I was at a builder of welding cells last week. They want a six-axis arc welding robot arm to put into the cells they sell to makers of frames and tubular furniture, and would take 1,500 a year. It comes complete with wire feeder and torch. Their cabinet and welding source stay outside.

What they need:

- Payload 3 kg at the tool flange, with the torch carried besides.
- Reach 1,434 mm, from the swivel axis to the wrist's bending axis.
- At least 180°/s on the three main axes and 360°/s on the three wrist axes.
- Swivel of at least 150° each way, and at least 210° each at shoulder and elbow, so that it can weld close in and overhead.
- The torch must go once round a tube, 360°, without unwinding.
- A taught point repeated within ±0.1 mm.
- No more than 160 kg with feeder and torch, for their hoist.

It stands on the floor on four M16 threads in a 260 mm square, which their foundations already have. Supply is three-phase 200 V. The torch runs 1.2 mm wire at 250 A for 60 % of the time, or 350 A for 25 %.

The cells are tight, and clamps stand all round the seam. Cables that snag or drag the torch off line are their main complaint about what they use now. There is spatter and grinding dust, but no washing down. The arm must hold its pose when power fails, stop if the torch hits something, and keep its position over a long shutdown. Whatever keeps that position must be serviceable from outside.

This is a middle-priced product: they compare offers, but pay for uptime. Remember our own shop. We cast and machine, but we grind no gear teeth, and our boring head ends at 100 mm.

---

**Where the reach goes, and what it weighs on the shoulder**

I start with the skeleton. The shoulder stands 150 mm ahead of the swivel axis and 450 mm up. The lower arm is 614 mm. The roll axis lies 200 mm above the elbow, and the bending axis 640 mm forward along it. Stretched out, that gives 150 + 614 + √(640² + 200²) = 1,434.5 mm.

The hardest load case is the arm held level at full reach. I estimate 417 N m of gravity at the shoulder, with torch, feeder and 3 kg on board. Every kilogram beyond the shoulder counts here, so the four links from there on are aluminium. Base and turret are cast iron, since they load no lifting axis.

A parallel linkage could bring the elbow motor down to the turret. The motor weighs 5 kg, so this would save 5 × 9.81 × 0.614 = 30 N m. But a parallelogram goes dead when crank and arm line up, so it cannot drive the 210° that is asked. The motor stays at the elbow, whose stops leave 240°.

**Keeping the torch cable away from the clamps**

A cable slung outside the arm is cheap and lets me use ordinary solid-shaft drives. With the forearm rolling and the torch going right round, though, it needs a long free loop, just where the clamps are. I take the cable along the roll axis instead. It is 20 mm thick and has a clear way of at least 40 mm through roll drive, forearm and flange. It shows only in the fork of the upper arm and at the wrist.

The feeder could stand on the turret. It weighs about 4 kg, so behind the elbow, 0.55 m from the shoulder at full reach, it costs 4 × 9.81 × 0.55 = 22 N m. In return the wire has a short, nearly straight path, and no torch cable has to bend past shoulder and elbow. I accept the weight.

**Three main axes**

Cycloidal reducers with built-in main bearings carry each link directly, so I need no separate slewing bearings. Swivel and shoulder share one frame, 159 mm across; the elbow's is 133 mm. Taking 80 % efficiency:

- Swivel: 2.39 × 105 × 0.8 = 201 N m. There is no gravity to hold. With about 60 kg m² stretched out, the peak of 600 N m gives 10 rad/s².
- Shoulder: the motor gives 4.1 × 141 × 0.8 = 462 N m, but the reducer is rated at 412. That is 1 % short of the gravity load. The peak is 1,020 N m, so it will lift; long work at full reach costs reducer life. That life falls with the load to the power of 10/3, and (412/417)^(10/3) = 0.96, so 4 % of it is lost there. A larger frame would cure it, but would end the sharing with the swivel, so I keep this one for now. That stays open until the mean load of a welding cycle is worked out; above 412 N m, the frame must grow.
- Elbow: 2.39 × 126 × 0.8 = 241 N m. Payload asks 3 × 9.81 × 0.87 = 26 N m, and forearm and wrist about 80.

The lower arm hangs on one side of the turret and bows outward, so that the belly of the elbow housing can swing past it. It is hollow, roughly 90 mm square at mid-length with 10 mm walls. At 1,020 N m the plain section sees about 15 MPa. The conduit slots and hubs raise that; I estimate near 80 MPa at the worst place, to be strain-gauged and worked out for fatigue, since every start and stop loads it.

Eight M10 screws hold the shoulder hub. At some 45 kN each, friction carries 8 × 45 × 0.15 × 0.037 = 2.0 kN m, twice the peak. Bare heads would press on the aluminium with over 400 MPa, so a 5 mm steel ring lies under them. The elbow has the same with M8.

**Roll, bend and twist**

Strain wave reducers suit the wrist: they are flat, free of play, and one comes with a 50 mm bore. The roll motor sits below the axis and drives by belt, which leaves the bore open. Motor and belt bring 0.64 × 45/26 = 1.11 N m. The large seals take an estimated 0.39, so 0.72 × 50 × 0.6 = 21.6 N m remain against about 15 asked.

Bend gives 0.32 × 1.6 × 50 × 0.6 = 15 N m. The payload takes 3 × 9.81 × 0.2 = 6, and wrist and torch about 7.

For twist, a motor on the wrist's head would be simplest. It is 60 mm square and 97 mm long, and would stand right where the torch has to reach between clamps. So it stays in the upper arm. A belt, a bevel pair and a spur pair, 40.6 to 1 in all, turn a hollow gear round the cable. This gives 0.32 × 40.6 × 0.7 = 9 N m; 3 kg sitting 100 mm off the axis asks 2.9.

The price is backlash. We grind no teeth, so the thin hollow gear is cut from tempered steel and only its teeth are hardened, by induction. With 0.07 mm of play in the spur mesh and 0.02 in the shimmed bevels, the flange has about 8 minutes of arc, or 0.16 mm at the wire.

**Castings that suit our machines**

At 1,500 a year, dies pay for the aluminium links and covers, with sand cores for the hollows of the links. Base and turret are sand cast. Most walls lean 1.5°, and 3° where die halves shut on each other at a window. Machined faces have about 3 mm of stock. The links are heat treated to T6 before machining.

I keep the roll drive's seats at 98 and 100 mm, within the boring head, and cut them in one clamping. The larger reducer seats are milled and gauged in the machine. Plates and straps are laser cut, and round parts are turned. Motors, reducers, bearings, belts, shaft seals, feeder and shock sensor are bought.

**Leads that roll instead of dragging**

Power, signal and supply lines lie in a loop round the base's pedestal. Its bend rolls as the turret turns, over a plastic shelf that carries the upper run. A conduit takes the motor leads through the lower arm. At the roll axis, five flat leads are wound as a clock spring of three turns. The supply hose climbs outside the lower arm in lined clamps, with a free loop at shoulder and elbow.

Welding current runs on 35 mm². At 250 A for 60 % of the time the effective current is 194 A, or 5.5 A/mm². An insulating torch mount, and a sheet and bushes under the feeder, keep it off the arm.

**Building it and getting back in**

Assembly goes from the floor up: base, swivel drive, turret, shoulder, lower arm, elbow. The roll drive is wound on the bench and pushed in from behind; then come upper arm, wrist, harness, covers, feeder and torch. The three small motors have enough spare lead to be plugged outside their windows. The encoders' two batteries sit on a hatch in the rear connector plate, each to feed through its own diode on the battery board, so one can be changed while the other holds the count.

**Check against the request**

- Payload 3 kg: to be tested at the shoulder. At full reach the load is 1 % over the reducer's rating, which costs 4 % of its life there, and the motor has 462 N m for an estimated 417, which must be measured on the first arm. The other axes carry it with its centre at the flange, where bend has about 2 N m to spare.
- Reach: met, 1,434 mm.
- Speeds: laid out for 200°/s or more on the main axes and 410°/s or more in the wrist. This needs up to 4,700 rpm from the shoulder motor and 5,900 from the roll motor; to be tested.
- Travel: met at the swivel with 170° each way, at the shoulder with 245° and at the torch with 400°. The elbow's stops leave 240°, of which the controller uses 210°, from −90° to 120°. That leaves nothing over, and where the hose begins to rub is not yet measured, so the elbow is to be tested with its hose in place, and the loop relaid if it rubs before 120°.
- Repeatability ±0.1 mm: to be tested, with each point reached from the same side, as ISO 9283 has it. Where the twist comes back from the other side, its play alone can put the wire 0.16 mm off. That is a spread of 0.16/2 = ±0.08 mm and leaves little for the other axes, so a seam must be run in the direction in which it was taught. The buyer has yet to be asked about that; if it doesn't suit, the spur mesh needs less play. The first twist gears must be checked for run-out.
- Mass: met; I aim at 136 kg, and my estimate from the pieces is about 142, still under 160.
- Foundation and 200 V supply: met; the foot has four 18 mm holes for M16 in a 260 mm square, and all six axis motors are 200 V types.
- Welding wire and current: the contact tip is made for 1.2 mm wire; torch heating to be tested.
- Snagging: to be tested. The torch cable is enclosed except in the fork and at the wrist; the supply hose and the conduit have free loops outside. The leads of shoulder motor, elbow motor, feeder and shock sensor lie at least partly outside too, as does the end of the swivel's encoder lead; they need a guard if they catch. The torch cable can twist by 350° over some 0.9 m, so its life is to be tested. The supply hose bends tightly and rubs in the elbow's last 30° before the upper stop; it is a wearing part. Worn through, it would bare the welding cable, so a limit in the controller, handed over with the arm's data, ends the travel at 120°, which leaves 240 − 30 = 210°. The stop itself stays at 150°. Only a fault or a brake released by hand can take the elbow there, and then the hose must be inspected.
- Power failure: every motor has a spring brake; its hold at full reach is to be tested.
- Torch collision: a shock sensor opens the stop circuit; its trip force is to be tested.
- Position over shutdown, and service from outside: service is met by the battery hatch; position is not, until the battery board has its diodes. The hatch's two packs of 2 Ah then feed 0.4 mA for 2 × 2,000/0.4 = 10,000 h, over a year, and its four screws are reached from outside. The diodes aren't in the model yet; they must be added before the packs are plugged in, since one lithium pack must not charge the other.
- Spatter and dust: to be tested; the round sockets have no flange gaskets, so they are set in liquid gasket.
- Price: not costed; to be done before we make an offer.
- Uptime: not shown; the lives of reducers, belts and moving leads must be worked out for a working cycle.

Two more risks are mine. Folded hard onto its stop, the elbow can bring a forearm cover against the lower arm's hub. The cover must be cut back until a gap remains with the pad fully squeezed, since moving the stop would take from the 210°. And the stops miss what a full-speed hit asks. Stretched out at 220°/s, the swivel holds ½ × 60 × 3.84² = 442 J. Spent within the 5 mm of its pad, that is 88 kN. Some 12 mm from the root, this bends the 20 mm pin to about 1,350 MPa, more than its steel bears. A broken pin would let the arm run on, so pad travel, pins and bosses must be worked out for every stop, and tested at full speed and load. After any hit, pin and castings must be inspected. The first aluminium castings should be X-rayed for voids.

The model that follows doesn't have these stronger stops yet. I release no arm for sale until they are put right.

design.py (build123d, millimetres) builds the pieces and their assembly, and ends with product, the parts list, where each made piece names the folder of its shop programs. Its other words: bodies: what moves as one, the first standing still; joins: how the copies of a body hold; joints: a tree, each at 0 in the pose drawn; couples: gears, screws, belts and cables; cables: drawn only; order: each copy with the way it comes from, and how far; show: about six seconds of the product at work; stands: false if it is held, hung or bolted down; mounted: what a wall, door or bench holds; yearly: how many are made in a year; spec: the ratings, loads, sizes and flows of such a product; drives: what moves each axis; tools: tool points with their payload. Part 1 of 5:

FILE: design.py
"""Six-axis hollow-arm arc welding robot: 3 kg payload, 1434 mm reach."""
import math
from collections import namedtuple
from functools import cache

from build123d import *


# Machined features lie on a side ("+X" to "-Z") at a level along that axis; places on it are (y, z), (x, z) or (x, y).
# An outline is a chain of circles (u, v, radius), anticlockwise, joined by tangents; a negative radius is hollow.
Flat = namedtuple("Flat", "side level outline")
Bore = namedtuple("Bore", "side level at d depth lead", defaults=[0])
Screws = namedtuple("Screws", "side level points m length grip sink", defaults=[0])  # level: the tapped face; grip: from there to the heads
Dowel = namedtuple("Dowel", "side level at d length")
Ports = namedtuple("Ports", "side level points depth")  # grease inlet or outlet
Mark = namedtuple("Mark", "side level at")  # home mark: with its axis at zero, it lines up with its partner on the next link
Motor = namedtuple("Motor", "frame corners flange spigot circle screw body stator brake encoder_d encoder shaft reach key socket")
Cycloid = namedtuple("Cycloid", "od flange spigot depth nose circle screw carrier face out_circle out_screw")
Belt = namedtuple("Belt", "pitch width teeth small large centres bore")


def ring(d, count, at=(0, 0), start=0):
    return [(at[0] + d / 2 * math.cos(a), at[1] + d / 2 * math.sin(a)) for a in (math.radians(start + 360 * k / count) for k in range(count))]


def grid(us, vs):
    return [(u, v) for u in us for v in vs]


def oblong(u0, u1, v0, v1, r):
    return [(u0 + r, v0 + r, r), (u1 - r, v0 + r, r), (u1 - r, v1 - r, r), (u0 + r, v1 - r, r)]


def about(at, width, height, r):
    return oblong(at[0] - width / 2, at[0] + width / 2, at[1] - height / 2, at[1] + height / 2, r)


SHOULDER = (150, 450)
LOWER_ARM = 614
ROLL_HEIGHT = 200
UPPER_ARM = 640
TWIST_OFFSET = 30
FLANGE_DROP = 200
POSE = {"swivel": 6, "shoulder": -21, "elbow": 2, "roll": -19, "bend": 19, "twist": 0}
TRAVEL = {"swivel": (-170, 170), "shoulder": (-90, 155), "elbow": (-90, 120), "roll": (-150, 150), "bend": (-45, 180), "twist": (-200, 200)}  # the elbow's upper stop stands at 150; the controller's limit of 120 spares the supply hose
CENTRE, ELBOW, ROLL, BEND, TWIST = (0, 0), (0, LOWER_ARM), (0, ROLL_HEIGHT), (UPPER_ARM, 0), (TWIST_OFFSET, 0)

# Shop standards
DRAFT, SHUT_OFF = 1.5, 3  # the edges of a cast window lean more, since the halves of the die shut on each other there
STOCK = 3
RUN_OUT = 2  # a milled face runs this far past its pad
LEAD = 0.5
SLIP, TIGHT, MILLED_PLAY = 0.02, 0.01, 0.01  # a seat too large for the boring head is milled, gauged in the machine, and brought to H7 by the cutter's offset
CLAMP_GAP = 0.3  # a shaft ends this far short of the piece that is screwed to it, so that the screws squeeze the bearing ring
DOWEL_FLOAT = 0.5  # each way: a carrier's dowel stands in a radial slot, so the pilot alone centres and the dowel only clocks
SHIM = 0.3  # picked from 0.1 to 0.5 at assembly
PITCH = {3: 0.5, 4: 0.7, 5: 0.8, 6: 1, 8: 1.25, 10: 1.5, 12: 1.75, 16: 2}
CLEARANCE = {3: 3.4, 4: 4.5, 5: 5.5, 6: 6.6, 8: 9, 10: 11}
COUNTERBORE = {3: 6, 4: 10, 5: 10}
CAP_HEAD = {3: (5.5, 2.5), 4: (7, 3), 5: (8.5, 4), 6: (10, 5), 8: (13, 6), 10: (16, 8), 16: (24, 14)}  # ISO 4762: head, key
PORT_THREAD, PORT_DRILL, PORT_TAP, PORT_SPOT = 10, 9, 11, 20
PLUG_THREAD, PLUG_TAP = 6, 9  # a small port is shut by a set screw with thread sealant, and takes a nipple only for greasing
MARK_D, MARK_DEPTH = 3, 3  # a pair of home marks takes the pins of a setting gauge
CORD, GLAND_WIDTH, GLAND_DEPTH = 2, 3, 1.5  # O-rings on the carriers' faces
WASHERS = {4: (4.3, 9, 0.8), 5: (5.3, 10, 1), 6: (6.4, 12, 1.6), 16: (17, 30, 3)}  # ISO 7089
TOOLING_HOLE, TOOLING_ACCESS = 6.6, 12

# Bought drives
LARGE_MOTOR = Motor(130, 165, 12, 110, 145, 8, 108, 78, 32, 92, 24, 22, 40, 6, 26)
MAIN_MOTOR = Motor(100, 135, 10, 95, 115, 6, 92, 72, 30, 74, 26, 19, 40, 6, 26)
SMALL_MOTOR = Motor(60, 80, 6, 50, 70, 4, 54, 44, 27, 50, 20, 8, 25, 0, 12)
ROLL_SERVO = SMALL_MOTOR._replace(stator=64, shaft=11)
LARGE_CYCLOID = Cycloid(159, 20, 133, 23.5, 34, 147, 6, 118, 42, 74, 10)
SMALL_CYCLOID = Cycloid(133, 20, 112, 22, 32, 123, 5, 94, 40, 70, 8)
ROLL_BELT = Belt(5, 9, 73, 26, 45, 92.5, ROLL_SERVO.shaft)
BEND_BELT = Belt(3, 6, 281, 20, 32, 382.5, SMALL_MOTOR.shaft)
TWIST_BELT = Belt(3, 6, 237, 16, 64, 294.6, SMALL_MOTOR.shaft)
MOTOR_PLATE = (114, 62, 4)
PAD_D, PAD_HEIGHT, PAD_BORE = 30, 24, 19.6
STOP_D, STOP_SUNK, STOP_PROUD, STOP_HEAD = 20, 30, 20, 16  # a hard stop is a pin in a bored seat, screwed to its floor, with its pad stretched over it
STOP_NECK = 14  # the pin's bright end, flush with the pad
STOP_HOLE, STOP_BOSS = (STOP_D, STOP_SUNK, LEAD), STOP_SUNK + 18
SADDLE_PITCH, STRAP_THICK = 42, 1.5
LEAD_WAY, GROMMET_LENGTH, SHOULDER_LEADS, ELBOW_LEAD = 32, 13, ((-5, 8), (5, 5)), 8  # leads: place in the grommet, diameter
HOSE_D, CONDUIT_D = 20, 30
# The hose's bore of 18 holds the welding cable (35 mm2, 11.5 across), the gas tube of 6 and the feeder's lead of 5
# The power trunk has 4 x 1.5 mm2 for the shoulder, 8 x 1 for swivel and elbow, 24 x 0.5 for the small motors and the brakes, and an earth of 2.5; the signal trunk has 19 pairs of 0.2
TRUNKS = {"hose": (92, HOSE_D, 192), "signal": (108.5, 13, 197), "power": (124, 18, 192)}  # radius of its loop in the base, diameter, angle at which it rises into the turret
TRUNK_BEND, TRUNK_CLIP_D = ((0, 0, 0), (53.5, 21.5, 45), (72.5, 66, 90)), 40  # a quarter turn at three hose diameters, as run, rise and climb
TERMINAL = (4.3, 9, 0.8)  # the ring of an earth lead
CLIP_WALL, CLIP_WIDTH, CLIP_POST, CLIP_REACH, CLIP_SCREW, CLIP_SCREW_HEAD = 2.5, 12, 11, 35, (5, 16), 11.2
CLAMP_GROMMET, PARTITION_R = (44, 36, 20), 3

# Base
FOOT, FOOT_THICK, ANCHOR_SQUARE, ANCHOR_HOLE = 300, 15, 260, 18
ANCHORS = grid((-ANCHOR_SQUARE / 2, ANCHOR_SQUARE / 2), (-ANCHOR_SQUARE / 2, ANCHOR_SQUARE / 2))
ANCHOR_GRIP = FOOT_THICK + WASHERS[16][2]
ANCHOR_SCREWS = Screws("+Z", 0, ANCHORS, 16, ANCHOR_GRIP, ANCHOR_GRIP)  # drawn down to the floor, since the foundation decides their length
LOCATING_HOLE, LOCATING_D = (100, ANCHOR_SQUARE / 2), 12
DRUM_R, DRUM_TOP, DRUM_TAPER, DRUM_WALL, DRUM_FLOOR, PEDESTAL_TOP, PEDESTAL_R = 146, 165, 3.2, 7.8, 10, 130, 80
BOX_REAR, BOX_TOP = -246, 142
BOX_PLAN = [(-238, -117, 14), (-164, -117, 14), (-130, -130, -18), (-96, -112, 14), (-96, 112, 14), (-130, 130, -18), (-164, 117, 14), (-238, 117, 14)]
BOX_WINDOW = oblong(-98, 98, 26, 112, 10)
BASE_SOLE = Flat("-Z", 0, oblong(BOX_REAR - 8, FOOT / 2, -FOOT / 2, FOOT / 2, 10))
BASE_PEDESTAL = Flat("+Z", PEDESTAL_TOP, [(*CENTRE, PEDESTAL_R)])
BASE_BACK = Flat("-X", BOX_REAR, oblong(-132, 132, -STOCK, BOX_TOP, 10))
SWIVEL_CASE_SEAT = Bore("+Z", PEDESTAL_TOP, CENTRE, LARGE_CYCLOID.spigot + MILLED_PLAY, 25, 1)
SWIVEL_CASE_SCREWS = Screws("+Z", PEDESTAL_TOP, ring(LARGE_CYCLOID.circle, 16), 6, 30, LARGE_CYCLOID.flange)
SHELF_THICK, SHELF_RADII, SHELF_ARC = 5, (82, 133), (92, 228)  # carries the upper run of the trunks where their bend never comes
SHELF_LEVEL = DRUM_FLOOR + 2 * TRUNK_BEND[-1][1] - SHELF_THICK
SHELF_LUGS, SHELF_CIRCLE, OUTLET_ANGLE = (100, 165, 220), 216, 122
SHELF_SCREWS = Screws("+Z", SHELF_LEVEL, [ring(SHELF_CIRCLE, 1, start=angle)[0] for angle in SHELF_LUGS], *CLIP_SCREW, SHELF_THICK)
TRUNK_CLIP_ANGLE = 145
TRUNK_CLIP_SCREW = Screws("-Z", DRUM_FLOOR, ring(SHELF_CIRCLE, 1, start=TRUNK_CLIP_ANGLE), *CLIP_SCREW, DRUM_FLOOR)
SWIVEL_OUTLET = Ports("+X", DRUM_R - 2, [(0, 101)], 88)  # turned by OUTLET_ANGLE: through a rib to the far side of the drum
RIB_THICK, RIB_FLARE, RIB_FLANKS = 18, 30, (90, 147)  # the angles at which the centres of its two hollow flanks lie
STOP_LUG_END, STOP_LUG_THICK = 165, 24  # the swivel's stop pad meets either flank
STOP_LUG = [(135, 104, 3), (STOP_LUG_END - 6, 138, 6), (STOP_LUG_END - 3, DRUM_TOP - 0.5, 3), (135, DRUM_TOP - 0.5, 3)]
BASE_RIM = Flat("+Z", DRUM_TOP, [(*CENTRE, STOP_LUG_END)])
BASE_MARKS = [Mark("+X", STOP_LUG_END, (0, DRUM_TOP - 6))]
PLATE_THICK, GASKET_FREE, GASKET_THICK = 5, 1.2, 1
PLATE_SCREWS = Screws("-X", BOX_REAR, grid((-100, 0, 100), (17, 121)), 5, 12, PLATE_THICK + GASKET_THICK)
BASE_EARTH = Screws("-X", -206, [(84, 45)], 4, 8, TERMINAL[2])  # on a boss behind the battery hatch
EARTH_SPOT_FACE = Bore("-X", BASE_EARTH.level - 2 * STOCK, BASE_EARTH.points[0], 14, 2 * STOCK)  # left bare of paint

# Turret
DISC_R, DISC_SOLE, DISC_TOP, IRON_WALL, IRON_FLOOR, LOADED_WALL = 159, 168, 187, 6, 9, 10
SWIVEL_FACE, SWIVEL_MOTOR_FACE = PEDESTAL_TOP + LARGE_CYCLOID.face, 216
BARREL_R, BARREL_NEAR, BARREL_FAR, SHOULDER_CASE_FACE, SHOULDER_MOTOR_FACE = 96, -25, 70, 9, 54
DOME = [(-118, 90, 62), (22, 90, 62), (6, 276, 62), (-116, 250, 62)]
DOME_NEAR, DOME_FAR = -110, 96
# Rows of a lofted body: level, from and to across the pull, from and to along the pull, corner radius
NECK = [(176, 10, 126, -88, 92, 46), (205, 16, 138, -68, 84, 40), (245, 26, 163, -44, 75, 30), (295, 42, 192, -26, 68, 21), (345, 58, 216, -22, 66, 18), (400, 66, 234, -22, 66, 18), (445, 70, 240, -22, 66, 18)]
NECK_RIB, NECK_RIB_CREST = [(84, 178, 10), (156, 268, 10)], (-104, -26)  # from the disc up the near edge of the neck
TURRET_COVER = [(-92, 203, 11), (52, 203, 11), (66, 250, 11), (70, 286, 13), (44, 298, 22), (-18, 302, 11), (-92, 246, 11)]
TURRET_RECESS = [(-68, 222, 13), (34, 222, 13), (44, 280, 13), (-10, 278, 13), (-68, 234, 13)]
TURRET_WINDOW = [(-68, 222, 12), (-2, 222, 12), (-22, 268, 12), (-68, 234, 12)]
BULKHEAD = [(0, 160, 1), (86, 160, 1), (60, 370, 1), (0, 370, 1)]  # the neck's core stops here, so that its rear wall runs down to the hub
BULKHEAD_WINDOW = [(2, 248, 24)]
MOTOR_WELL = [(-40, -41, 14), (40, -41, 14), (40, 41, 14), (-40, 41, 14), (-104, 10, 16), (-104, -10, 16)]
TURRET_SOLE = Flat("-Z", DISC_SOLE, oblong(-184, DISC_R, -DISC_R, DISC_R, 60))
TURRET_SIDE = Flat("-Y", -112, TURRET_COVER)
TURRET_BARREL = Flat("-Y", BARREL_NEAR, [(*SHOULDER, BARREL_R)])
SWIVEL_MOTOR_PAD = Bore("+Z", SWIVEL_MOTOR_FACE + 10, CENTRE, MAIN_MOTOR.corners + 2, 10)
SWIVEL_PILOT = Bore("-Z", DISC_SOLE, CENTRE, LARGE_CYCLOID.carrier + MILLED_PLAY, SWIVEL_FACE - DISC_SOLE, LEAD)
SWIVEL_PINION_WAY = Bore("-Z", SWIVEL_FACE, CENTRE, 56, 20)
HARNESS_REACH, HARNESS_ANGLE, HARNESS_COLLAR, TRUNK_GROMMET_SUNK = 107.5, 188, 219, 9  # the collar lifts the grommet to where the trunks stand upright
HARNESS_WAY = Bore("-Z", DISC_SOLE, ring(2 * HARNESS_REACH, 1, start=HARNESS_ANGLE)[0], 66, HARNESS_COLLAR - DISC_SOLE + 2)
HARNESS_MOUTH = HARNESS_WAY._replace(at=ring(2 * HARNESS_REACH, 1, start=HARNESS_ANGLE - 7)[0], depth=14)  # room for their bend
SHOULDER_LEAD_WAY = Bore("+Y", 78, (110, 262), LEAD_WAY, 18)
SWIVEL_MOTOR_SEAT = Bore("+Z", SWIVEL_MOTOR_FACE, CENTRE, MAIN_MOTOR.spigot + MILLED_PLAY, 20, 1)
SWIVEL_OUT_SCREWS = Screws("+Z", SWIVEL_FACE, ring(LARGE_CYCLOID.out_circle, 8, start=22.5), 10, 30, 15)
SWIVEL_SPOT_FACE = Bore("-Z", SWIVEL_FACE + SWIVEL_OUT_SCREWS.grip, CENTRE, 92, 10)
SWIVEL_GLAND = Bore("-Z", SWIVEL_FACE, CENTRE, 91.5, GLAND_DEPTH)
SWIVEL_DOWEL = Dowel("+Z", SWIVEL_FACE, (LARGE_CYCLOID.carrier / 2 - 7, 0), 6, 12)
SWIVEL_MOTOR_SCREWS = Screws("+Z", SWIVEL_MOTOR_FACE, ring(MAIN_MOTOR.circle, 4, start=45), 6, 20, MAIN_MOTOR.flange)
SWIVEL_STOP = Bore("-Z", DISC_SOLE, (-160, 0), *STOP_HOLE)
SWIVEL_INLET = Ports("+Y", DOME_FAR - 2, [(0, 200)], 60)
SHOULDER_MOUTH = Bore("-Y", BARREL_NEAR, SHOULDER, LARGE_CYCLOID.od + 3, SHOULDER_CASE_FACE - BARREL_NEAR)
SHOULDER_CASE_SEAT = Bore("-Y", SHOULDER_CASE_FACE, SHOULDER, LARGE_CYCLOID.spigot + MILLED_PLAY, 25, 1)
SHOULDER_MOTOR_POCKET = Bore("+Y", BARREL_FAR, SHOULDER, LARGE_MOTOR.corners + 5, BARREL_FAR - SHOULDER_MOTOR_FACE)
SHOULDER_MOTOR_SEAT = Bore("+Y", SHOULDER_MOTOR_FACE, SHOULDER, LARGE_MOTOR.spigot + MILLED_PLAY, 24, 1)
SHOULDER_CASE_SCREWS = Screws("-Y", SHOULDER_CASE_FACE, ring(LARGE_CYCLOID.circle, 16, SHOULDER), 6, 30, LARGE_CYCLOID.flange)
SHOULDER_MOTOR_SCREWS = Screws("+Y", SHOULDER_MOTOR_FACE, ring(LARGE_MOTOR.circle, 4, SHOULDER, 45), 8, 25, LARGE_MOTOR.flange)
SHOULDER_INLET = Ports("-X", SHOULDER[0] - 91, [(42, SHOULDER[1])], 44)
REAR_STOP = Bore("+Z", 366, (22, -78), *STOP_HOLE)
FRONT_STOP = Bore("-Y", BARREL_NEAR, ring(236, 1, SHOULDER, -84)[0], *STOP_HOLE)
EYEBOLTS = [Screws("+Z", level, [at], 12, 20, 0) for level, at in ((564, (SHOULDER[0], 11)), (316, (-142, 0)))]  # for DIN 580 M12; the robot is lifted with its arm folded back
EYEBOLT_BOSS = 35  # deep, inside the dome
TURRET_MARKS = [Mark("+X", DISC_R, (0, DISC_SOLE + 6)), Mark("-X", SHOULDER[0] - BARREL_R, (BARREL_NEAR + 6, SHOULDER[1]))]
TURRET_CLAMP, HOSE_NOTCH = (-84, -92), [(-85, -20, 14), (-84, -68, 14)]
TURRET_CLAMP_SCREWS = Screws("+Z", 312, ring(SADDLE_PITCH, 2, TURRET_CLAMP), 4, 10, STRAP_THICK)
TURRET_COVER_SCREWS = Screws("-Y", TURRET_SIDE.level, [c[:2] for c in TURRET_COVER if c[2] == 11], 5, 40, 30, 10)
TURRET_COVER_DEPTH, COVER_WALL = 40, 4
TURRET_PADS = [Flat("+Z", REAR_STOP.level, about(REAR_STOP.at, 42, 44, 8)), Flat("+Z", TURRET_CLAMP_SCREWS.level, about(TURRET_CLAMP, 64, 28, 8)), Flat("-Y", BARREL_NEAR, [(*FRONT_STOP.at, STOP_D)]),
               *(Flat("+Z", eye.level, about(eye.points[0], 40, 40, 8)) for eye in EYEBOLTS)]

# Lower arm
SHOULDER_FACE, SHOULDER_HUB, SHOULDER_CAP = SHOULDER_CASE_FACE - LARGE_CYCLOID.face, -29, -96
ELBOW_CASE_FACE = -33
ELBOW_FACE, ELBOW_HUB, ELBOW_CAP = ELBOW_CASE_FACE - SMALL_CYCLOID.face, -47, -108
ARM_WALL, CAP_D, CAP_THICK, CAP_CIRCLE, HUB_OPENING = 10, 120, 2, 108, 94
ARM = [(20, -94, -40, -76, 76, 14), (60, -110, -42, -72, 66, 14), (100, -136, -50, -62, 54, 14), (150, -156, -64, -51, 45, 14), (210, -163, -71, -48, 42, 14), (300, -166, -76, -48, 40, 14),
       (390, -166, -84, -51, 33, 14), (450, -165, -88, -53, 29, 14), (505, -154, -84, -56, 34, 14), (550, -126, -70, -60, 46, 14), (595, -106, -60, -60, 58, 14)]
CONDUIT_WAYS = [[(10, 84, 19), (-8, 146, 19)], [(-14, 440, 19), (-26, 520, 19)]]
CONDUIT_WAY_INSIDE = -100  # each way passes right through the leaning wall, so that its ends are round
LUG_POCKET, LUG_POCKET_FLOOR = oblong(-10, 10, 110, 134, 5), SHOULDER_HUB - ARM_WALL  # in the shoulder's stop lug, from inside the arm
CLAMP_FACE, CLAMP_PLACES, CLAMP_SIZE = -167, [(-6, 184), (-10, 378)], (80, 36)
ARM_FLATS = [Flat("+Y", SHOULDER_HUB, [(0, 0, 95), (0, 126, 22)]), Flat("+Y", ELBOW_HUB, [(*ELBOW, 76)]), *(Flat("-Y", CLAMP_FACE, about(at, *CLAMP_SIZE, 6)) for at in CLAMP_PLACES)]
HUB_RING = (54, 92, 5)
SHOULDER_FLOOR, ELBOW_FLOOR = SHOULDER_FACE - 15, ELBOW_FACE - 13
SHOULDER_OUT_SCREWS = Screws("-Y", SHOULDER_FACE, ring(LARGE_CYCLOID.out_circle, 8, start=22.5), 10, 35, SHOULDER_FACE - SHOULDER_FLOOR + HUB_RING[2])
ELBOW_OUT_SCREWS = Screws("-Y", ELBOW_FACE, ring(SMALL_CYCLOID.out_circle, 8, ELBOW, 22.5), 8, 30, ELBOW_FACE - ELBOW_FLOOR + HUB_RING[2])
HUB_GLANDS = [Bore("+Y", face, at, 49.5, GLAND_DEPTH) for face, at in ((SHOULDER_FACE, CENTRE), (ELBOW_FACE, ELBOW))]
HUB_OUTLETS = [Ports("-Y", floor, [at], face - floor + 1) for face, floor, at in ((SHOULDER_FACE, SHOULDER_FLOOR, CENTRE), (ELBOW_FACE, ELBOW_FLOOR, ELBOW))]  # under the caps
SHOULDER_DOWEL = Dowel("-Y", SHOULDER_FACE, SWIVEL_DOWEL.at, 6, 12)
ELBOW_DOWEL = Dowel("-Y", ELBOW_FACE, (SMALL_CYCLOID.carrier / 2 - 7, LOWER_ARM), 6, 12)
ELBOW_SKIRT = Bore("+Y", ELBOW_HUB, ELBOW, SMALL_CYCLOID.od + 4, ELBOW_HUB - ELBOW_FACE - 4)
ARM_BORES = [
    Bore("+Y", SHOULDER_HUB, CENTRE, LARGE_CYCLOID.carrier + MILLED_PLAY, SHOULDER_HUB - SHOULDER_FACE, LEAD), ELBOW_SKIRT, Bore("+Y", ELBOW_FACE + 4, ELBOW, SMALL_CYCLOID.carrier, 4, LEAD),
    Bore("-Y", SHOULDER_CAP - 16, CENTRE, CAP_D + 1, 16), Bore("-Y", ELBOW_CAP - 18, ELBOW, CAP_D + 1, 18),
    Bore("-Y", SHOULDER_CAP, CENTRE, HUB_OPENING, SHOULDER_FLOOR - SHOULDER_CAP), Bore("-Y", ELBOW_CAP, ELBOW, HUB_OPENING, ELBOW_FLOOR - ELBOW_CAP)]
CAP_SCREWS = [Screws("-Y", level, ring(CAP_CIRCLE, count, at, start), 4, 8, CAP_THICK) for level, at, count, start in ((SHOULDER_CAP, CENTRE, 3, -30), (ELBOW_CAP, ELBOW, 6, 0))]
ARM_TOOLING = [(x + aside, z) for x, z in CLAMP_PLACES for aside in (-24, -9)]  # for the fixture, and then for the posts of the conduit clips
TOOLING_SINK, TOOLING_MOUTHS = 10.4, [(-68, ARM_TOOLING[:2]), (-82.5, ARM_TOOLING[2:])]  # their open ends are countersunk, from these levels
ELBOW_PAD_REACH = 102
ELBOW_STOP = Bore("+Y", -86, (0, LOWER_ARM - ELBOW_PAD_REACH), *STOP_HOLE)
ELBOW_STOP_FACE = Bore("+Y", ELBOW_STOP.level + 14, ELBOW_STOP.at, PAD_D + 2, 14)
STOP_SCREWS = [Screws(stop.side, stop.level - STOP_SUNK * way, [stop.at], 6, 55, STOP_SUNK + STOP_HEAD) for stop, way in ((SWIVEL_STOP, -1), (FRONT_STOP, -1), (ELBOW_STOP, 1), (REAR_STOP, 1))]
ARM_EARTH = Screws("-Y", SHOULDER_FLOOR, [(0, 18)], 4, 8, TERMINAL[2])  # on the bare floor of the hub, under its cap
ARM_MARKS = [Mark("-X", -95, (SHOULDER_HUB - 6, 0)), Mark("-X", -76, (ELBOW_HUB - 6, LOWER_ARM))]

# Elbow housing
ROLL_BARREL_R, ROLL_REAR, ROLL_FRONT, ELBOW_NEAR, ELBOW_MOTOR_FACE, HOUSING_WALL = 84, -35, 125, -43, 12, 8
BELLY = [(0, 0, 77), (104, 6, 24), (148, 88, 24), (130, 119, -6), (80, 150, 40), (0, 150, 34), (-39, 75, -5)]
BELLY_BLOCK = [(-16, 76, 18), (46, 46, -10), (76, -2, 18), *BELLY[1:-1]]
BELLY_NEAR, BELLY_FAR, ELBOW_LUG_TOP = -68, 84, -75
ROLL_MOTOR = (0, ROLL_HEIGHT - ROLL_BELT.centres)
ROLL_COVER = [(-26, 82, 12), (26, 82, 12), (46, 98, 11), (*ROLL, 84), (-46, 98, 11)]
HARNESS_BOX = [(78, 102, 11), (87, 120, 11), (87, 262, 11), (50, 268, 11), (20, 250, 11), (20, 208, 11), (46, 132, 11)]
HARNESS_RECESS = [(70, 134, 11), (72, 244, 12), (43, 240, 12), (40, 208, 12)]
HARNESS_WINDOW = [(70, 200, 11), (72, 244, 11), (43, 240, 11), (40, 208, 11)]
ELBOW_LUGS = [[(*ring(2 * ELBOW_PAD_REACH, 1, start=hit)[0], 12), (*ring(228, 1, start=root)[0], 9)] for hit, root in ((14.3, 40), (103, 80))]  # the stops, each drawn out into a buttress
HOUSING_MARKS = [Mark("-X", -77, (ELBOW_NEAR + 6, 0)), Mark("-Y", -ROLL_BARREL_R - 1, (ROLL_FRONT - 6, ROLL_HEIGHT))]
HOUSING_REAR = Flat("-X", ROLL_REAR, ROLL_COVER)
HOUSING_FRONT = Flat("+X", ROLL_FRONT, [(*ROLL, ROLL_BARREL_R)])
HOUSING_SIDE = Flat("-Y", -86, HARNESS_BOX)
HOUSING_LUG = Flat("+X", 82, oblong(-18, 30, 299, 315, 7.5))
ELBOW_MOUTH = Bore("-Y", ELBOW_NEAR, CENTRE, SMALL_CYCLOID.od + 2, ELBOW_CASE_FACE - ELBOW_NEAR)
ELBOW_CASE_SEAT = Bore("-Y", ELBOW_CASE_FACE, CENTRE, SMALL_CYCLOID.spigot + MILLED_PLAY, 23, 1)
ELBOW_MOTOR_PAD = Flat("+Y", ELBOW_MOTOR_FACE, oblong(-80, 51, -80, 51, 8))
ELBOW_MOTOR_SEAT = Bore("+Y", ELBOW_MOTOR_FACE, CENTRE, MAIN_MOTOR.spigot, 26, 1)
ELBOW_CASE_SCREWS = Screws("-Y", ELBOW_CASE_FACE, ring(SMALL_CYCLOID.circle, 16), 5, 30, SMALL_CYCLOID.flange)
ELBOW_MOTOR_SCREWS = Screws("+Y", ELBOW_MOTOR_FACE, ring(MAIN_MOTOR.circle, 4, start=45), 6, 20, MAIN_MOTOR.flange)
ELBOW_INLET = Ports("-X", -71, [(-2, 0)], 32)
ELBOW_LEAD_WAYS = [Bore("+Y", BELLY_FAR + 4, at, LEAD_WAY, 18) for at in ((30, 98), (112, 52))]
ROLL_REDUCER_OD, ROLL_REDUCER_BODY, ROLL_REDUCER_BORE, ROLL_OUTPUT, PASSAGE = 120, 98, 50, 10, 42
ROLL_BEARING, ROLL_SEAL = (70, 100, 13), (80, 95, 8)
ROLL_REDUCER_SEAT = Bore("-X", ROLL_REAR, ROLL, ROLL_REDUCER_BODY, 19, 1)
END_FLOAT = 0.3  # each side of the outer ring: the reducer alone locates the shaft
ROLL_BEARING_SEAT = Bore("+X", ROLL_FRONT, ROLL, ROLL_BEARING[1], ROLL_BEARING[2] + 2 + END_FLOAT, 1)
ROLL_SHOULDER = Bore("+X", ROLL_FRONT - ROLL_BEARING_SEAT.depth, ROLL, ROLL_REDUCER_BODY + 0.2, 10)  # the boring head passes it on its way to the reducer seat
ROLL_PORT = Ports("+Y", ROLL_BARREL_R + 1, [(ROLL_FRONT - 2 - ROLL_BEARING[2] / 2, ROLL_HEIGHT)], 37)  # into the grease groove of the outer ring
ROLL_CASE_SCREWS = Screws("-X", ROLL_REAR, ring(110, 12, ROLL, 15), 4, 20, 12)
ROLL_PLATE_SCREWS = Screws("-X", ROLL_REAR, grid((-39, 39), (ROLL_MOTOR[1] + 13, ROLL_MOTOR[1] + 25)), 4, 10, MOTOR_PLATE[2] + WASHERS[4][2])
ROLL_COVER_DEPTH, HARNESS_BOX_DEPTH = 36, 56
ROLL_COVER_SCREWS = Screws("-X", ROLL_REAR, [(-46, 98), (46, 98), *ring(148, 4, ROLL)[:3]], 5, 35, 26, 11)
RETAINER_SCREWS = Screws("+X", ROLL_FRONT, ring(124, 8, ROLL, 22.5), 4, 12, 5, 5)
HARNESS_BOX_SCREWS = Screws("-Y", HOUSING_SIDE.level, [HARNESS_BOX[k][:2] for k in (1, 2, 4, 5)], 5, 50, 41, 16)
BRACKET_SCREWS = Screws("-X", ROLL_REAR - ROLL_COVER_DEPTH, grid((-44, 44), (ROLL_HEIGHT - 42, ROLL_HEIGHT + 36)), 6, 14, PLATE_THICK)

# Upper arm
NECK_R, NECK_REAR, NECK_FACE, FORK_ROOT = 82, 137, 141, 405
FORK_GAP, POCKET_FLOOR, POCKET_SEAT, ARM_SIDE, SIDE_COVER_DEPTH, RIM = 47, 53, 54, 68, 19, 7  # half widths
PRONG = [(219, -55, 48), (340, 200, 303), (*BEND, 46), (575, -40, 81), (460, 170, -152), (201, -10, 30)]
SPINE = [(165, -60, 58, -58, 58, 56), (200, -60, 54, -54, 54, 50), (290, -60, 48, -50, 50, 44), (FORK_ROOT + 4, -60, 45, -48, 48, 42)]
BELT_DROP = 54
BEND_MOTOR, TWIST_MOTOR = ((UPPER_ARM - math.sqrt(b.centres ** 2 - BELT_DROP ** 2), -BELT_DROP) for b in (BEND_BELT, TWIST_BELT))
RIM_POINTS = [(188, -83, 222), (300, -95, 264), (420, -86, 282), (512, -67, 282), (598, -49, 282), (570, 35, 94), (436, 12, 90), (306, 13, 90), (181, 2, 150)]  # x, z, and the way out
SCALLOPS = [ring(12, 1, (x, z), out)[0] for x, z, out in RIM_POINTS]
SIDE_COVER_SCREWS = [Screws(side, way * ARM_SIDE, [p[:2] for p in RIM_POINTS], 4, 12, 5, 2) for side, way in (("-Y", -1), ("+Y", 1))]
WRIST_MOTORS = [("-Y", -1, TWIST_MOTOR), ("+Y", 1, BEND_MOTOR)]
MOTOR_PLATE_SCREWS = [Screws(side, way * POCKET_SEAT, grid((x - 50, x + 50), (z - 16, z + 16)), 4, 10, MOTOR_PLATE[2] + WASHERS[4][2]) for side, way, (x, z) in WRIST_MOTORS]
UPPER_FLATS = [Flat("-X", NECK_REAR, [(*CENTRE, NECK_R)]), *(Flat(s.side, s.level, PRONG) for s in SIDE_COVER_SCREWS), *(Flat(side, way * POCKET_SEAT, about(at, MOTOR_PLATE[0] + 2, MOTOR_PLATE[1] - 3, 8)) for side, way, at in WRIST_MOTORS)]
TRUNNION_BEARING, TRUNNION_FACE = (50, 65, 7), -57
TRUNNION_SEAT = TRUNNION_BEARING[2] + 0.5  # deep; the outer ring floats in it, and the bend reducer alone locates the wrist
BEND_REDUCER_OD, BEND_REDUCER_BODY, BEND_OUTPUT_D, BEND_OUTPUT = 74, 56, 44, 43
UPPER_TOOLING = grid((200, 290, 384), [-10])  # the fixture's screws
TOOLING_POSTS = [(way, (*at, 8)) for way, x in ((-1, 260), (1, 350)) for at in (*UPPER_TOOLING, (x, -68), (560, -12))]  # level with the neck flange
ROLL_HUB_REAR, ROLL_HUB_FLOOR, NECK_INSIDE = ROLL_FRONT - 2, ROLL_FRONT + 2, NECK_FACE + 12
NECK_SCREWS = Screws("+X", ROLL_HUB_FLOOR - CLAMP_GAP, ring(57, 8, start=22.5), 5, 40, CLAMP_GAP + NECK_INSIDE - ROLL_HUB_FLOOR + WASHERS[5][2])
NECK_SPOT_FACE = Bore("-X", NECK_INSIDE, CENTRE, 69, 4)
# The wrist's leads pass shaft, hub and neck in a slot between two screws. It is open to the bore, by which their plugs pass, until the cable pipe is pushed in
LEAD_SLOT = [(0, 16, 5.5), (0, 26, 5.5)]
SLOT_PLACES, WRIST_LEAD, SENSOR_LEAD = ((104, 2.1, 28.6), (94, 3.1, 24.1), (94, 0, 24.5), (94, -3.1, 24.1), (104, -2.1, 28.6)), 4, 2  # where each lead falls into line
PIPE_D, PIPE_WALL, PIPE_SEAT, PIPE_START, PIPE_END = 44, 2, 44.2, 8, 398
FORK_SEAL_D, FORK_SEAL_REAR, FORK_SEAL_FRONT, FORK_SEAL_LEAD = 80, 388, 400, 36.5  # 3 larger than the cored passage, and 1.2 under the pipe
UPPER_MARKS = [Mark("-Y", -NECK_R, (NECK_REAR + 6, 0)), Mark("+Z", 48, (UPPER_ARM, FORK_GAP + 4))]
UPPER_BORES = [
    Bore("-X", NECK_REAR, CENTRE, ROLL_SEAL[0], NECK_FACE - NECK_REAR, LEAD), Bore("-X", NECK_FACE, CENTRE, PIPE_SEAT, 16),
    Bore("+Y", POCKET_SEAT + STOCK, BEND, BEND_REDUCER_OD + 2, STOCK), Bore("+Y", POCKET_SEAT, BEND, BEND_REDUCER_BODY, 9, LEAD),
    Bore("-Y", TRUNNION_FACE - STOCK, BEND, BEND_REDUCER_OD + 2, STOCK), Bore("-Y", TRUNNION_FACE, BEND, TRUNNION_BEARING[1], TRUNNION_SEAT, LEAD), Bore("-Y", TRUNNION_FACE + TRUNNION_SEAT, BEND, 61, 5)]
BEND_CASE_SCREWS = Screws("+Y", POCKET_SEAT, ring(66, 8, BEND, 22.5), 3, 12, 6)
BEND_CASE_HOLES = BEND_CASE_SCREWS._replace(length=14)  # tapped right through

# Wrist
YOKE = [(0, 0, 36), (-6, -64, 30), (2, -128, 20), (27, -128, 20)]
YOKE_HALF, CHEEK_NEAR, CHEEK_FAR, HEAD_FACE, HEAD_TOP = 45, -12, 32, -186, -112
SPUR_MODULE, SPUR_PINION, SPUR_WHEEL, SPUR_SHIFT = 0.8, 14, 91, 0.3
BEVEL_MODULE, BEVEL_PINION, BEVEL_WHEEL = 0.8, 16, 25
PINION = (0, -math.sqrt((SPUR_MODULE * (SPUR_PINION + SPUR_WHEEL) / 2) ** 2 - TWIST_OFFSET ** 2))
HEAD = [(*TWIST, 50), (*PINION, 17.5)]
TWIST_BEARING, PINION_BEARING, INPUT_BEARING, FLANGE_SEAL, GEAR_SEAL = (60, 76, 8), (15, 24, 5), (8, 22, 7), (64, 74, 6), (45, 55, 4)
BEVEL_ROOM, TWIST_SPIGOT, PINION_BEARING_TOP, CIRCLIP_LEVEL = 32, 84, -22, -155
WRIST_FLATS = [Flat("-Z", HEAD_FACE, HEAD), Flat("-Y", -YOKE_HALF, [(*CENTRE, 29)]), Flat("+Y", YOKE_HALF, [(*CENTRE, 29)])]
HEAD_SEAT = Bore("-Z", HEAD_FACE, TWIST, TWIST_SPIGOT, 8, LEAD)
GEAR_ROOM = Bore("-Z", HEAD_FACE + HEAD_SEAT.depth, TWIST, 77, 16)
GEAR_SEAL_SEAT = Bore("-Z", GEAR_ROOM.level + GEAR_ROOM.depth, TWIST, *GEAR_SEAL[1:], LEAD)
BEND_RING, BEND_FLOOR = (14, 31, 2), BEND_OUTPUT - 8  # as the hub rings
BEND_OUT_SCREWS = Screws("-Y", BEND_OUTPUT, ring(23, 8), 4, 16, BEND_OUTPUT - BEND_FLOOR + BEND_RING[2])
WRIST_BORES = [
    HEAD_SEAT, GEAR_ROOM, GEAR_SEAL_SEAT, Bore("-Z", GEAR_SEAL_SEAT.level + GEAR_SEAL_SEAT.depth, TWIST, 48, 12),
    Bore("-Y", -YOKE_HALF, CENTRE, BEVEL_ROOM, YOKE_HALF + CHEEK_NEAR + 1, LEAD), Bore("-Y", CHEEK_FAR - 1, CENTRE, BEND_RING[1] + 0.4, BEND_FLOOR - CHEEK_FAR + 1),
    Bore("+Y", YOKE_HALF, CENTRE, BEND_OUTPUT_D, YOKE_HALF - BEND_OUTPUT, LEAD)]
WRIST_DATUM = Bore("-Y", BEND_FLOOR, CENTRE, 12, YOKE_HALF + STOCK - BEND_FLOOR)  # reamed with the trunnion's seat; the output pilot is bored true to it
PINION_SEAT = Bore("-Z", HEAD_FACE, PINION, PINION_BEARING[1], PINION_BEARING_TOP - HEAD_FACE, LEAD)
PINION_WAY = Bore("-Z", HEAD_FACE, PINION, 22, -HEAD_FACE - 10)
CIRCLIP_GROOVE = Bore("-Z", CIRCLIP_LEVEL - 1.3, PINION, 25.2, 1.3)  # DIN 472, bore 24
SEAT_RELIEF = CIRCLIP_GROOVE._replace(level=PINION_BEARING_TOP - CIRCLIP_GROOVE.depth)  # the reamer runs out in it, so the bearing reaches its shoulder
WRIST_PORTS = [  # an inlet and an outlet for the bevel pair, and for the spur pair with the twist bearing
    *(Ports(side, way * 35, [(PINION[1], 0)], 21) for side, way in (("-X", -1), ("+X", 1))), *(Ports(side, way * 48.5, [(TWIST_OFFSET, -167)], 12) for side, way in (("-Y", -1), ("+Y", 1)))]
WRIST_MARKS = [Mark("+Z", 36, (0, CHEEK_FAR + 5))]
TRUNNION_SCREWS = Screws("-Y", -YOKE_HALF, [p for start in (35, 145) for p in ring(41, 2, start=start)], 3, 16, 11, 5)
HEAD_SCREWS = Screws("-Z", HEAD_FACE, [p for p in ring(92, 8, TWIST) if math.dist(p, PINION) > 20], 3, 14, 7.5, 3.5)

# Covers
TURRET_OUTLET = [(40, 286, 18.5), (100, 306, 18.5)]
BOX_INLET = [(40, 140, 21.5), (10, 110, 21.5)]
TURRET_GRIP, BOX_GRIP = (8, 270, 22), (56, 168, 72)  # where a cover grips the conduit, and its heading there
BRACKET_PADS = [Flat("-X", BRACKET_SCREWS.level, [(*p, 10)]) for p in BRACKET_SCREWS.points]
JUNCTION_SIZE, JUNCTION_PITCH, CONNECTOR_PITCH = (72, 18, 20), 62, 13
TURRET_JUNCTION, ELBOW_JUNCTION = (-59, 233), (56, 230)
TURRET_JUNCTION_SCREWS = Screws("-Y", TURRET_SIDE.level, ring(JUNCTION_PITCH, 2, TURRET_JUNCTION, 90), 4, 10, 3)
ELBOW_JUNCTION_SCREWS = Screws("-Y", HOUSING_SIDE.level, ring(JUNCTION_PITCH, 2, ELBOW_JUNCTION), 4, 10, 3)
ELBOW_BLOCK, ELBOW_SOCKET_PITCH, HARNESS_PLUG = (ELBOW_JUNCTION[0], 222), 14, (12, 8, 9, 6)  # a plug for each of the nine leads: width and length of its grip and of its nose
ELBOW_SOCKETS = grid(*([at + k * ELBOW_SOCKET_PITCH for k in (-1, 0, 1)] for at in ELBOW_BLOCK))

# Turned pieces: steps (diameter, from, to) along the axis, outside and inside; a fit's clearance comes off the shaft
Turned = namedtuple("Turned", "outside inside edge", defaults=[(), 0.4])
STOP_PIN = Turned([(STOP_D - 2 * SLIP, -STOP_SUNK, STOP_PROUD), (STOP_NECK, STOP_PROUD, PAD_HEIGHT)], [(CLEARANCE[6], -STOP_SUNK, STOP_HEAD), (11, STOP_HEAD, PAD_HEIGHT)])

# Roll drive
ROLL_INPUT_END, ROLL_BELT_PLANE, ROLL_PILOT = -51, -57.5, 62
ROLL_OUT_SCREWS = Screws("+Z", ROLL_OUTPUT, ring(82, 8), 4, 14, 7)
ROLL_PULLEY_SCREWS = Screws("-Z", ROLL_INPUT_END, ring(57, 6), 3, 14, 9, 4)
ROLL_FLANGE, ROLL_WAIST, ROLL_HEAD, ROLL_COLLAR = 91, 50, 102, ROLL_HUB_REAR - ROLL_BEARING[2]
ROLL_SHAFT = Turned([(ROLL_PILOT - SLIP, PIPE_START, ROLL_OUTPUT), (ROLL_FLANGE, ROLL_OUTPUT, 17), (ROLL_WAIST, 17, ROLL_HEAD), (78, ROLL_HEAD, ROLL_COLLAR), (ROLL_BEARING[0] + TIGHT, ROLL_COLLAR, NECK_SCREWS.level)],
                    [(PIPE_SEAT, PIPE_START, NECK_SCREWS.level)])
SHAFT_WINDOW = Flat("+Y", 18, oblong(-8, 8, 79, ROLL_HEAD, 4.5))
# Between the connector block and their tie on the waist, the wrist's leads are flat, 2 x 9, and lie side by side as one clock spring. It is wound on the bench, and the liner is slid over it onto its pin.
COIL_THICK, COIL_TURNS, COIL_TIE = 2, 3, 74
COILS = ((27, 54), (37, 75), (44, 90), (51, 105), (61, 126))  # where each lies along the waist, and the angle at which it is folded forward
LINER_D, LINER_WALL, LINER_REAR, LINER_FRONT, LINER_TURN, LINER_PIN = 97, 2, -16, ROLL_COLLAR - 0.4, 30, (4, 8, -12)  # shut in between reducer and bearing; pin: diameter, length, place
LINER_CUTS = [Flat("+Y", 42, oblong(-14, 14, 20, 92, 5)), Flat("+Y", 42, [(0, z, LINER_PIN[0] / 2 + 0.1) for z in (LINER_REAR - 2, LINER_PIN[2] + 1)])]  # the leads' window, the pin's notch
TIE_WIDTH, TIE_THICK = 4.8, 1.3
ROLL_HUB = Turned([(ROLL_SEAL[0] - SLIP, ROLL_HUB_REAR, NECK_FACE)], [(ROLL_BEARING[0] + 0.08, ROLL_HUB_REAR, ROLL_HUB_FLOOR), (PIPE_SEAT, ROLL_HUB_FLOOR, NECK_FACE)])
RETAINER = Turned([(ROLL_BEARING[1] - SLIP, ROLL_HUB_REAR + END_FLOAT, ROLL_FRONT), (166, ROLL_FRONT, 135)], [(90, ROLL_HUB_REAR + END_FLOAT, 127), (ROLL_SEAL[1], 127, 135)], 0.5)
GUIDE_TUBE = Turned([(46, -70, 5), (56 - SLIP, 5, PIPE_START)], [(PASSAGE, -70, PIPE_START)], 0.5)
TOOTH_FORM = {3: (0.38, 0.8, 1.3, 2), 5: (0.57, 1.1, 2.2, 3.2)}  # HTD by pitch: land under the pitch line, back over it, groove depth, groove width
ROLL_PULLEY_D = ROLL_BELT.large * ROLL_BELT.pitch / math.pi - 2 * TOOTH_FORM[5][0]
ROLL_PULLEY = Turned([(ROLL_PULLEY_D, -64, -52.5), (76, -52.5, -48.5)], [(48, -64, ROLL_INPUT_END), (64, ROLL_INPUT_END, -48.5)], 0.3)
PLATE_SLOT = 3  # travel that tensions a belt
ROLL_PLATE = [(-28, -26, 4), (28, -26, 4), (36, 0, -4), (42, 8.5, 4), (42, 28, 4), (-42, 28, 4), (-42, 8.5, 4), (-36, 0, -4)]
SMALL_MOTOR_SCREWS = Screws("+Z", 0, ring(SMALL_MOTOR.circle, 4, start=45), 4, 10, SMALL_MOTOR.flange)

# Wrist drives
PULLEY_FOOT, PULLEY_TOP, WRIST_BELT_PLANE = 62, 79, 67
INPUT_BEARINGS, PINION_BEARINGS = (46, 54), (CIRCLIP_LEVEL, PINION_BEARING_TOP - PINION_BEARING[2])
TRUNNION_END, BEVEL_PINION_BACK = INPUT_BEARINGS[1] + INPUT_BEARING[2], INPUT_BEARINGS[0] - SHIM
TRUNNION = Turned([(BEVEL_ROOM - SLIP, 42, YOKE_HALF), (TRUNNION_BEARING[0] + TIGHT, YOKE_HALF, -TRUNNION_FACE), (54, -TRUNNION_FACE, TRUNNION_END)],
                  [(INPUT_BEARING[1] - TIGHT, 42, 53), (19, 53, INPUT_BEARINGS[1]), (INPUT_BEARING[1] - TIGHT, INPUT_BEARINGS[1], TRUNNION_END)], 0.3)
PULLER_THREADS = Screws("+Z", TRUNNION_END, ring(38, 2, start=90), 4, 8, 0)
INPUT_SHAFT = Turned([(5 - TIGHT, 37, BEVEL_PINION_BACK), (8 - TIGHT, BEVEL_PINION_BACK, PULLEY_TOP)], edge=0.3)
FLAT_DEPTH = 0.5
SHAFT_FLAT = Flat("+X", TWIST_BELT.bore / 2 - FLAT_DEPTH, oblong(-8, 8, PULLEY_TOP - 5, PULLEY_TOP + 6, 2))
BEVEL_FACE, BEVEL_PINION_PIN, BEVEL_WHEEL_PIN, BEVEL_WHEEL_BACK, CROSS_PIN = 3.8, 43.2, -14, -18, 2
# The shop grinds no teeth, so the thin spur wheel is of ready-tempered steel and only its teeth are hardened, by induction
# Each gear's teeth are thinned by so much: 0.07 in the spur mesh and 0.02 in the shimmed bevels, together 8 minutes of arc at the flange
SPUR_BACKLASH, BEVEL_BACKLASH = 0.035, 0.01
SPUR_PINION_D, SPUR_WHEEL_D = (SPUR_MODULE * (teeth + 2 + 2 * shift) for teeth, shift in ((SPUR_PINION, SPUR_SHIFT), (SPUR_WHEEL, -SPUR_SHIFT)))

PINION_COLLARS = (PINION_BEARINGS[0] + PINION_BEARING[2] + SHIM, PINION_BEARINGS[1] - SHIM)
PINION_SHAFT = Turned([(SPUR_PINION_D, -177, -167), (9.4, -167, -156), (15 + TIGHT, -156, PINION_COLLARS[0]), (18, *PINION_COLLARS), (15 + TIGHT, PINION_COLLARS[1], BEVEL_WHEEL_BACK), (8 - TIGHT, BEVEL_WHEEL_BACK, -7)], edge=0.3)
TWIST_BEARING_FOOT, GEAR_FOOT = -188, GEAR_ROOM.level
TWIST_BEARING_TOP, FLANGE_TOP = TWIST_BEARING_FOOT + TWIST_BEARING[2], GEAR_FOOT - CLAMP_GAP
SPIGOT_TOP = TWIST_BEARING_TOP - CLAMP_GAP  # the clamp ring lies on the bearing alone
TWIST_GEAR = Turned([(65, TWIST_BEARING_TOP, -176), (SPUR_WHEEL_D, -176, -168), (GEAR_SEAL[0], -168, -156)], [(TWIST_BEARING[0] + 0.03, TWIST_BEARING_TOP, GEAR_FOOT), (PASSAGE, GEAR_FOOT, -156)], 0.3)
LINER_LIP = 2 - FLANGE_DROP
WRIST_LINER = Turned([(44.8, -FLANGE_DROP, LINER_LIP), (PASSAGE - 0.15, LINER_LIP, -156)], [(40, -FLANGE_DROP, -156)], 0.3)
TOOL_FLANGE = Turned([(FLANGE_SEAL[0] - SLIP, -FLANGE_DROP, TWIST_BEARING_FOOT), (TWIST_BEARING[0] + TIGHT, TWIST_BEARING_FOOT, FLANGE_TOP)], [(45, -FLANGE_DROP, LINER_LIP), (PASSAGE, LINER_LIP, FLANGE_TOP)])
BEARING_HOUSING = Turned([(120, -197, HEAD_FACE), (TWIST_SPIGOT - SLIP, HEAD_FACE, SPIGOT_TOP)], [(FLANGE_SEAL[1], -197, -191), (70, -191, TWIST_BEARING_FOOT), (TWIST_BEARING[1], TWIST_BEARING_FOOT, SPIGOT_TOP)])
NIP = 0.04  # the clamp ring is ground this much thicker than the gap that is measured over the bearing's outer ring
CLAMP_RING = (70, TWIST_SPIGOT - 0.4, GEAR_FOOT - TWIST_BEARING_TOP + NIP)
TWIST_MARKS = [Mark("-Z", level, ring(circle, 1, start=22.5)[0]) for level, circle in ((BEARING_HOUSING.outside[0][1], 82), (-FLANGE_DROP, 57))]
GEAR_SCREWS = Screws("+Z", FLANGE_TOP, ring(52, 6, start=30), 3, 16, 10 + CLAMP_GAP)
CENTRE_LINE = math.degrees(math.atan2(-PINION[1], TWIST_OFFSET))
PINION_TURN = CENTRE_LINE + ((CENTRE_LINE + 180) * SPUR_WHEEL / 360 % 1 + 0.5) * 360 / SPUR_PINION

# Torch; the tool flange has a spigot of 64, six M4 on 53 and a dowel of 4
MOUNT_FACE, SENSOR_END, STEM_END, STEM_D = -226, -322, -338, 16
NECK_START, NECK_D, NECK_WALL, NECK_SLEEVE_D, COLLAR_END = STEM_END - 2, 14, 3.5, 16, -348
NECK_LEGS, NECK_BEND, NECK_RADIUS = (24, 20), 32, 80
TOOL_SCREWS = Screws("-Z", -FLANGE_DROP, ring(53, 6), 4, 20, 13, 13)
TOOL_DOWEL = Dowel("-Z", -FLANGE_DROP, (0, 26.5), 4, 8)
TOOL_SLOT_HEADING = 90
SENSOR_SPIGOT, SENSOR_TOP = 38, -206  # with its two screws out, the sensor draws down until its plug and the power pin's screw are free
SENSOR_SCREWS = [Screws(side, 18.5 * way, [(0, -217)], 4, 20, 13.5, 6) for side, way in (("-Y", -1), ("+Y", 1))]
# Each end of the torch cable is a brass power pin. A set screw on its sunk flat holds it against pull and twist and presses it into contact, and its O-ring keeps the gas in
POWER_PIN, POWER_FERRULE, POWER_BORE = (14, 22), (22, 24), 5
POWER_FLAT, POWER_SCREW, POWER_SCREW_LEVEL, POWER_O_RING, POWER_GLAND = (7, 1), (6, 12, 3), -12, (11, 1.5), (11.6, -19.5, -17.5)
SENSOR_PLUG, SENSOR_SOCKET = Turned([(5, -6, 0), (7, 0, 10), (4, 10, 14)], edge=0.3), (0, -15)
TORCH_MOUNT = Turned([(74, MOUNT_FACE, 2 - FLANGE_DROP)], [(SENSOR_SPIGOT, MOUNT_FACE, -FLANGE_DROP), (FLANGE_SEAL[0], -FLANGE_DROP, 2 - FLANGE_DROP)], 0.5)
COLLAR_D, COLLAR_BLANK, COLLAR_TOP = 30, 43, SENSOR_END - 0.5
COLLAR_SLIT, CROSS_SLIT, CROSS_SLIT_AT = 2.5, 1.5, STEM_END + 2  # the screw draws the slit collar shut all round the stem, whose key in the slit clocks the neck
COLLAR_LUG, LUG_FOOT = [(*CENTRE, COLLAR_D / 2 + 0.5), (-17, 6, 3), (-17, -6, 3)], CROSS_SLIT_AT + CROSS_SLIT / 2
NECK_COLLAR = Turned([(COLLAR_D, COLLAR_END, LUG_FOOT), (COLLAR_BLANK, LUG_FOOT, COLLAR_TOP)], [(NECK_D + 0.1, COLLAR_END, NECK_START), (7, NECK_START, STEM_END), (STEM_D, STEM_END, COLLAR_TOP)], 0.3)
COLLAR_SCREW = Screws("-Y", COLLAR_SLIT / 2, [(-14, SENSOR_END - 6.5)], 4, 14, COLLAR_SLIT / 2 + 5)
COLLAR_SPOT_FACE = Bore("-Y", -15, COLLAR_SCREW.points[0], 7.5, 10)
COLLAR_THREAD = COLLAR_SCREW._replace(length=16)  # tapped right through
STEM_O_RING = (9, 1.5)
STEM_GLAND = 1.15  # deep, in the end face of the stem; the ring keeps the gas in
TIP_HOLDER = Turned([(17, -10, 2), (10.4, 2, 4.5), (12, 4.5, 18), (10, 18, 46)], [(NECK_D + 0.1, -10, 0), (5, 0, 46)], 0.3)
TIP_THREAD, GAS_HOLES, GAS_HOLE_D = Screws("+Z", 46, [CENTRE], 6, 8, 0), 26, 2.5
FERRULE, BUSH_PITCH = Turned([(21, -10, 2)], [(19.4, -10, 2)], 0.2), 1  # it lies on the skirt of the bush, and carries no current
NOZZLE_BUSH = Turned([(21, -13, -10), *FERRULE.inside, (21, 2, 4), (16.4, 4, 6.5), (18, 6.5, 20)], [(17.1, -13, 2), (12, 2, 20)], 0.3)
GRIP_BAND = [(10.5, 26.8), (10.3, 27), (10.1, 27), (10.1, 39), (10.3, 39), (10.5, 39.2)]
NOZZLE = [(9, 4.3), (9.3, 4), (10.5, 4), *GRIP_BAND, (10.5, 56), (8.2, 80), (7, 80), (7, 48), (8.5, 44), (8.5, 22), (9, 22)]  # screwed onto its bush, M18 x 1

# Wire feeder and its bracket
BRACKET_WIDTH, BRACKET_TOP, BRACKET_FLOOR, BRACKET_END, BRACKET_HOLE = 126, 244, 137, -148, 52
INSULATOR_THICK, FEEDER_HOLE, FEEDER_BUSH_FLANGE = 3, 8.2, 2
FEEDER_FOOT, FEEDER_TOP = BRACKET_FLOOR + INSULATOR_THICK, 238
GEARBOX_SCREWS, INLET_SCREWS = (Screws("+Z", FEEDER_TOP, points, 5, 16, 6) for points in (grid([-93], (-41, 33)), grid((-182, -162), [32])))
FEEDER_SCREWS = Screws("-Z", FEEDER_FOOT, grid((-136, -100), (-32, 24)), 6, 25, INSULATOR_THICK + PLATE_THICK + FEEDER_BUSH_FLANGE + WASHERS[6][2])
FEEDER_PLAN, FEEDER_MOTOR, GAS_VALVE = oblong(-152, -86, -48, 40, 5), (-141, -12), (-180, -24)
FEEDER_MOTOR_SCREWS = Screws("+Z", 274, ring(79, 4, FEEDER_MOTOR, 45), 4, 10, 3)
FEED_ROLLS, FEED_ROLL_D, WIRE_WAY = grid((-137, -114), (ROLL_HEIGHT - 11.5, ROLL_HEIGHT + 11.5)), 22, 2
POWER_BLOCK = (36, -102, -78)  # the feeder's outlet, where current and gas join the wire
FEEDER_SOCKET, FEEDER_GLAND = (-174, 48, 205), (FEEDER_MOTOR[0], 32, 320)  # the ends of the motor's lead

# Hose clamps
SADDLE_SIZE, SADDLE_RADIUS, CLAMP_THICK = (54, 26), 6, 5
SADDLE_OFFSET = -13
HOSE_LINER, SLEEVE_D = (HOSE_D, HOSE_D + 4, 32), HOSE_D + 1.6
SADDLE_ROOM = HOSE_LINER[1] - 0.6  # each saddle squeezes a rubber liner onto the hose; shoulder and elbow have a free loop each
SADDLE_SCREWS = Screws("-Y", CLAMP_FACE - CLAMP_THICK, [p for x, z in CLAMP_PLACES for p in ring(SADDLE_PITCH, 2, (x + SADDLE_OFFSET, z))], 4, 6, STRAP_THICK)
CLAMP_SCREWS = Screws("-Y", CLAMP_FACE, [(x + 24, z + up) for x, z in CLAMP_PLACES for up in (-9, 9)], 5, 12, CLAMP_THICK)
CONDUIT_CLIP_SCREWS = Screws("-Y", CLAMP_FACE, ARM_TOOLING[1::2], *CLIP_SCREW, CLAMP_THICK)

# Connector plate, and the hatch in it that carries batteries and board
PLATE_INSIDE = BOX_REAR - GASKET_THICK
PLATE_OUTSIDE = PLATE_INSIDE - PLATE_THICK
PLATE_OUTLINE = oblong(-112, 112, 6, 132, 6)
POWER_SOCKET, POWER_FLANGE, POWER_CUT_OUT = (52, 90), (113, 43), (86, 35)  # rectangular bulkhead housing, size 16 B
POWER_SCREWS = Screws("-X", PLATE_OUTSIDE, [(POWER_SOCKET[0] + u, POWER_SOCKET[1] + v) for u, v in grid((-51.5, 51.5), (-16, 16))], 4, 8, 4)
SOCKETS, SOCKET_HOLE, SOCKET_PITCH, SOCKET_TAIL = grid((-30, -79), POWER_SOCKET[1:]), 31, 32, 14  # round, shell size 22: signals, welding current
COUPLINGS = Screws("-X", PLATE_OUTSIDE, grid([-84], (35, 56)), 12, PLATE_THICK, 0)  # M12 x 1: gas, feeder control
SOCKET_SCREWS = Screws("-X", PLATE_OUTSIDE, [p for at in SOCKETS for p in ring(SOCKET_PITCH * math.sqrt(2), 4, at, 45)], 3, 6, 3)
HATCH_AT = (20, 45)
HATCH_OUTLINE, HATCH_OPENING = about(HATCH_AT, 176, 45, 4), about(HATCH_AT, 152, 37, 3)
HATCH_INSIDE = PLATE_OUTSIDE - GASKET_THICK
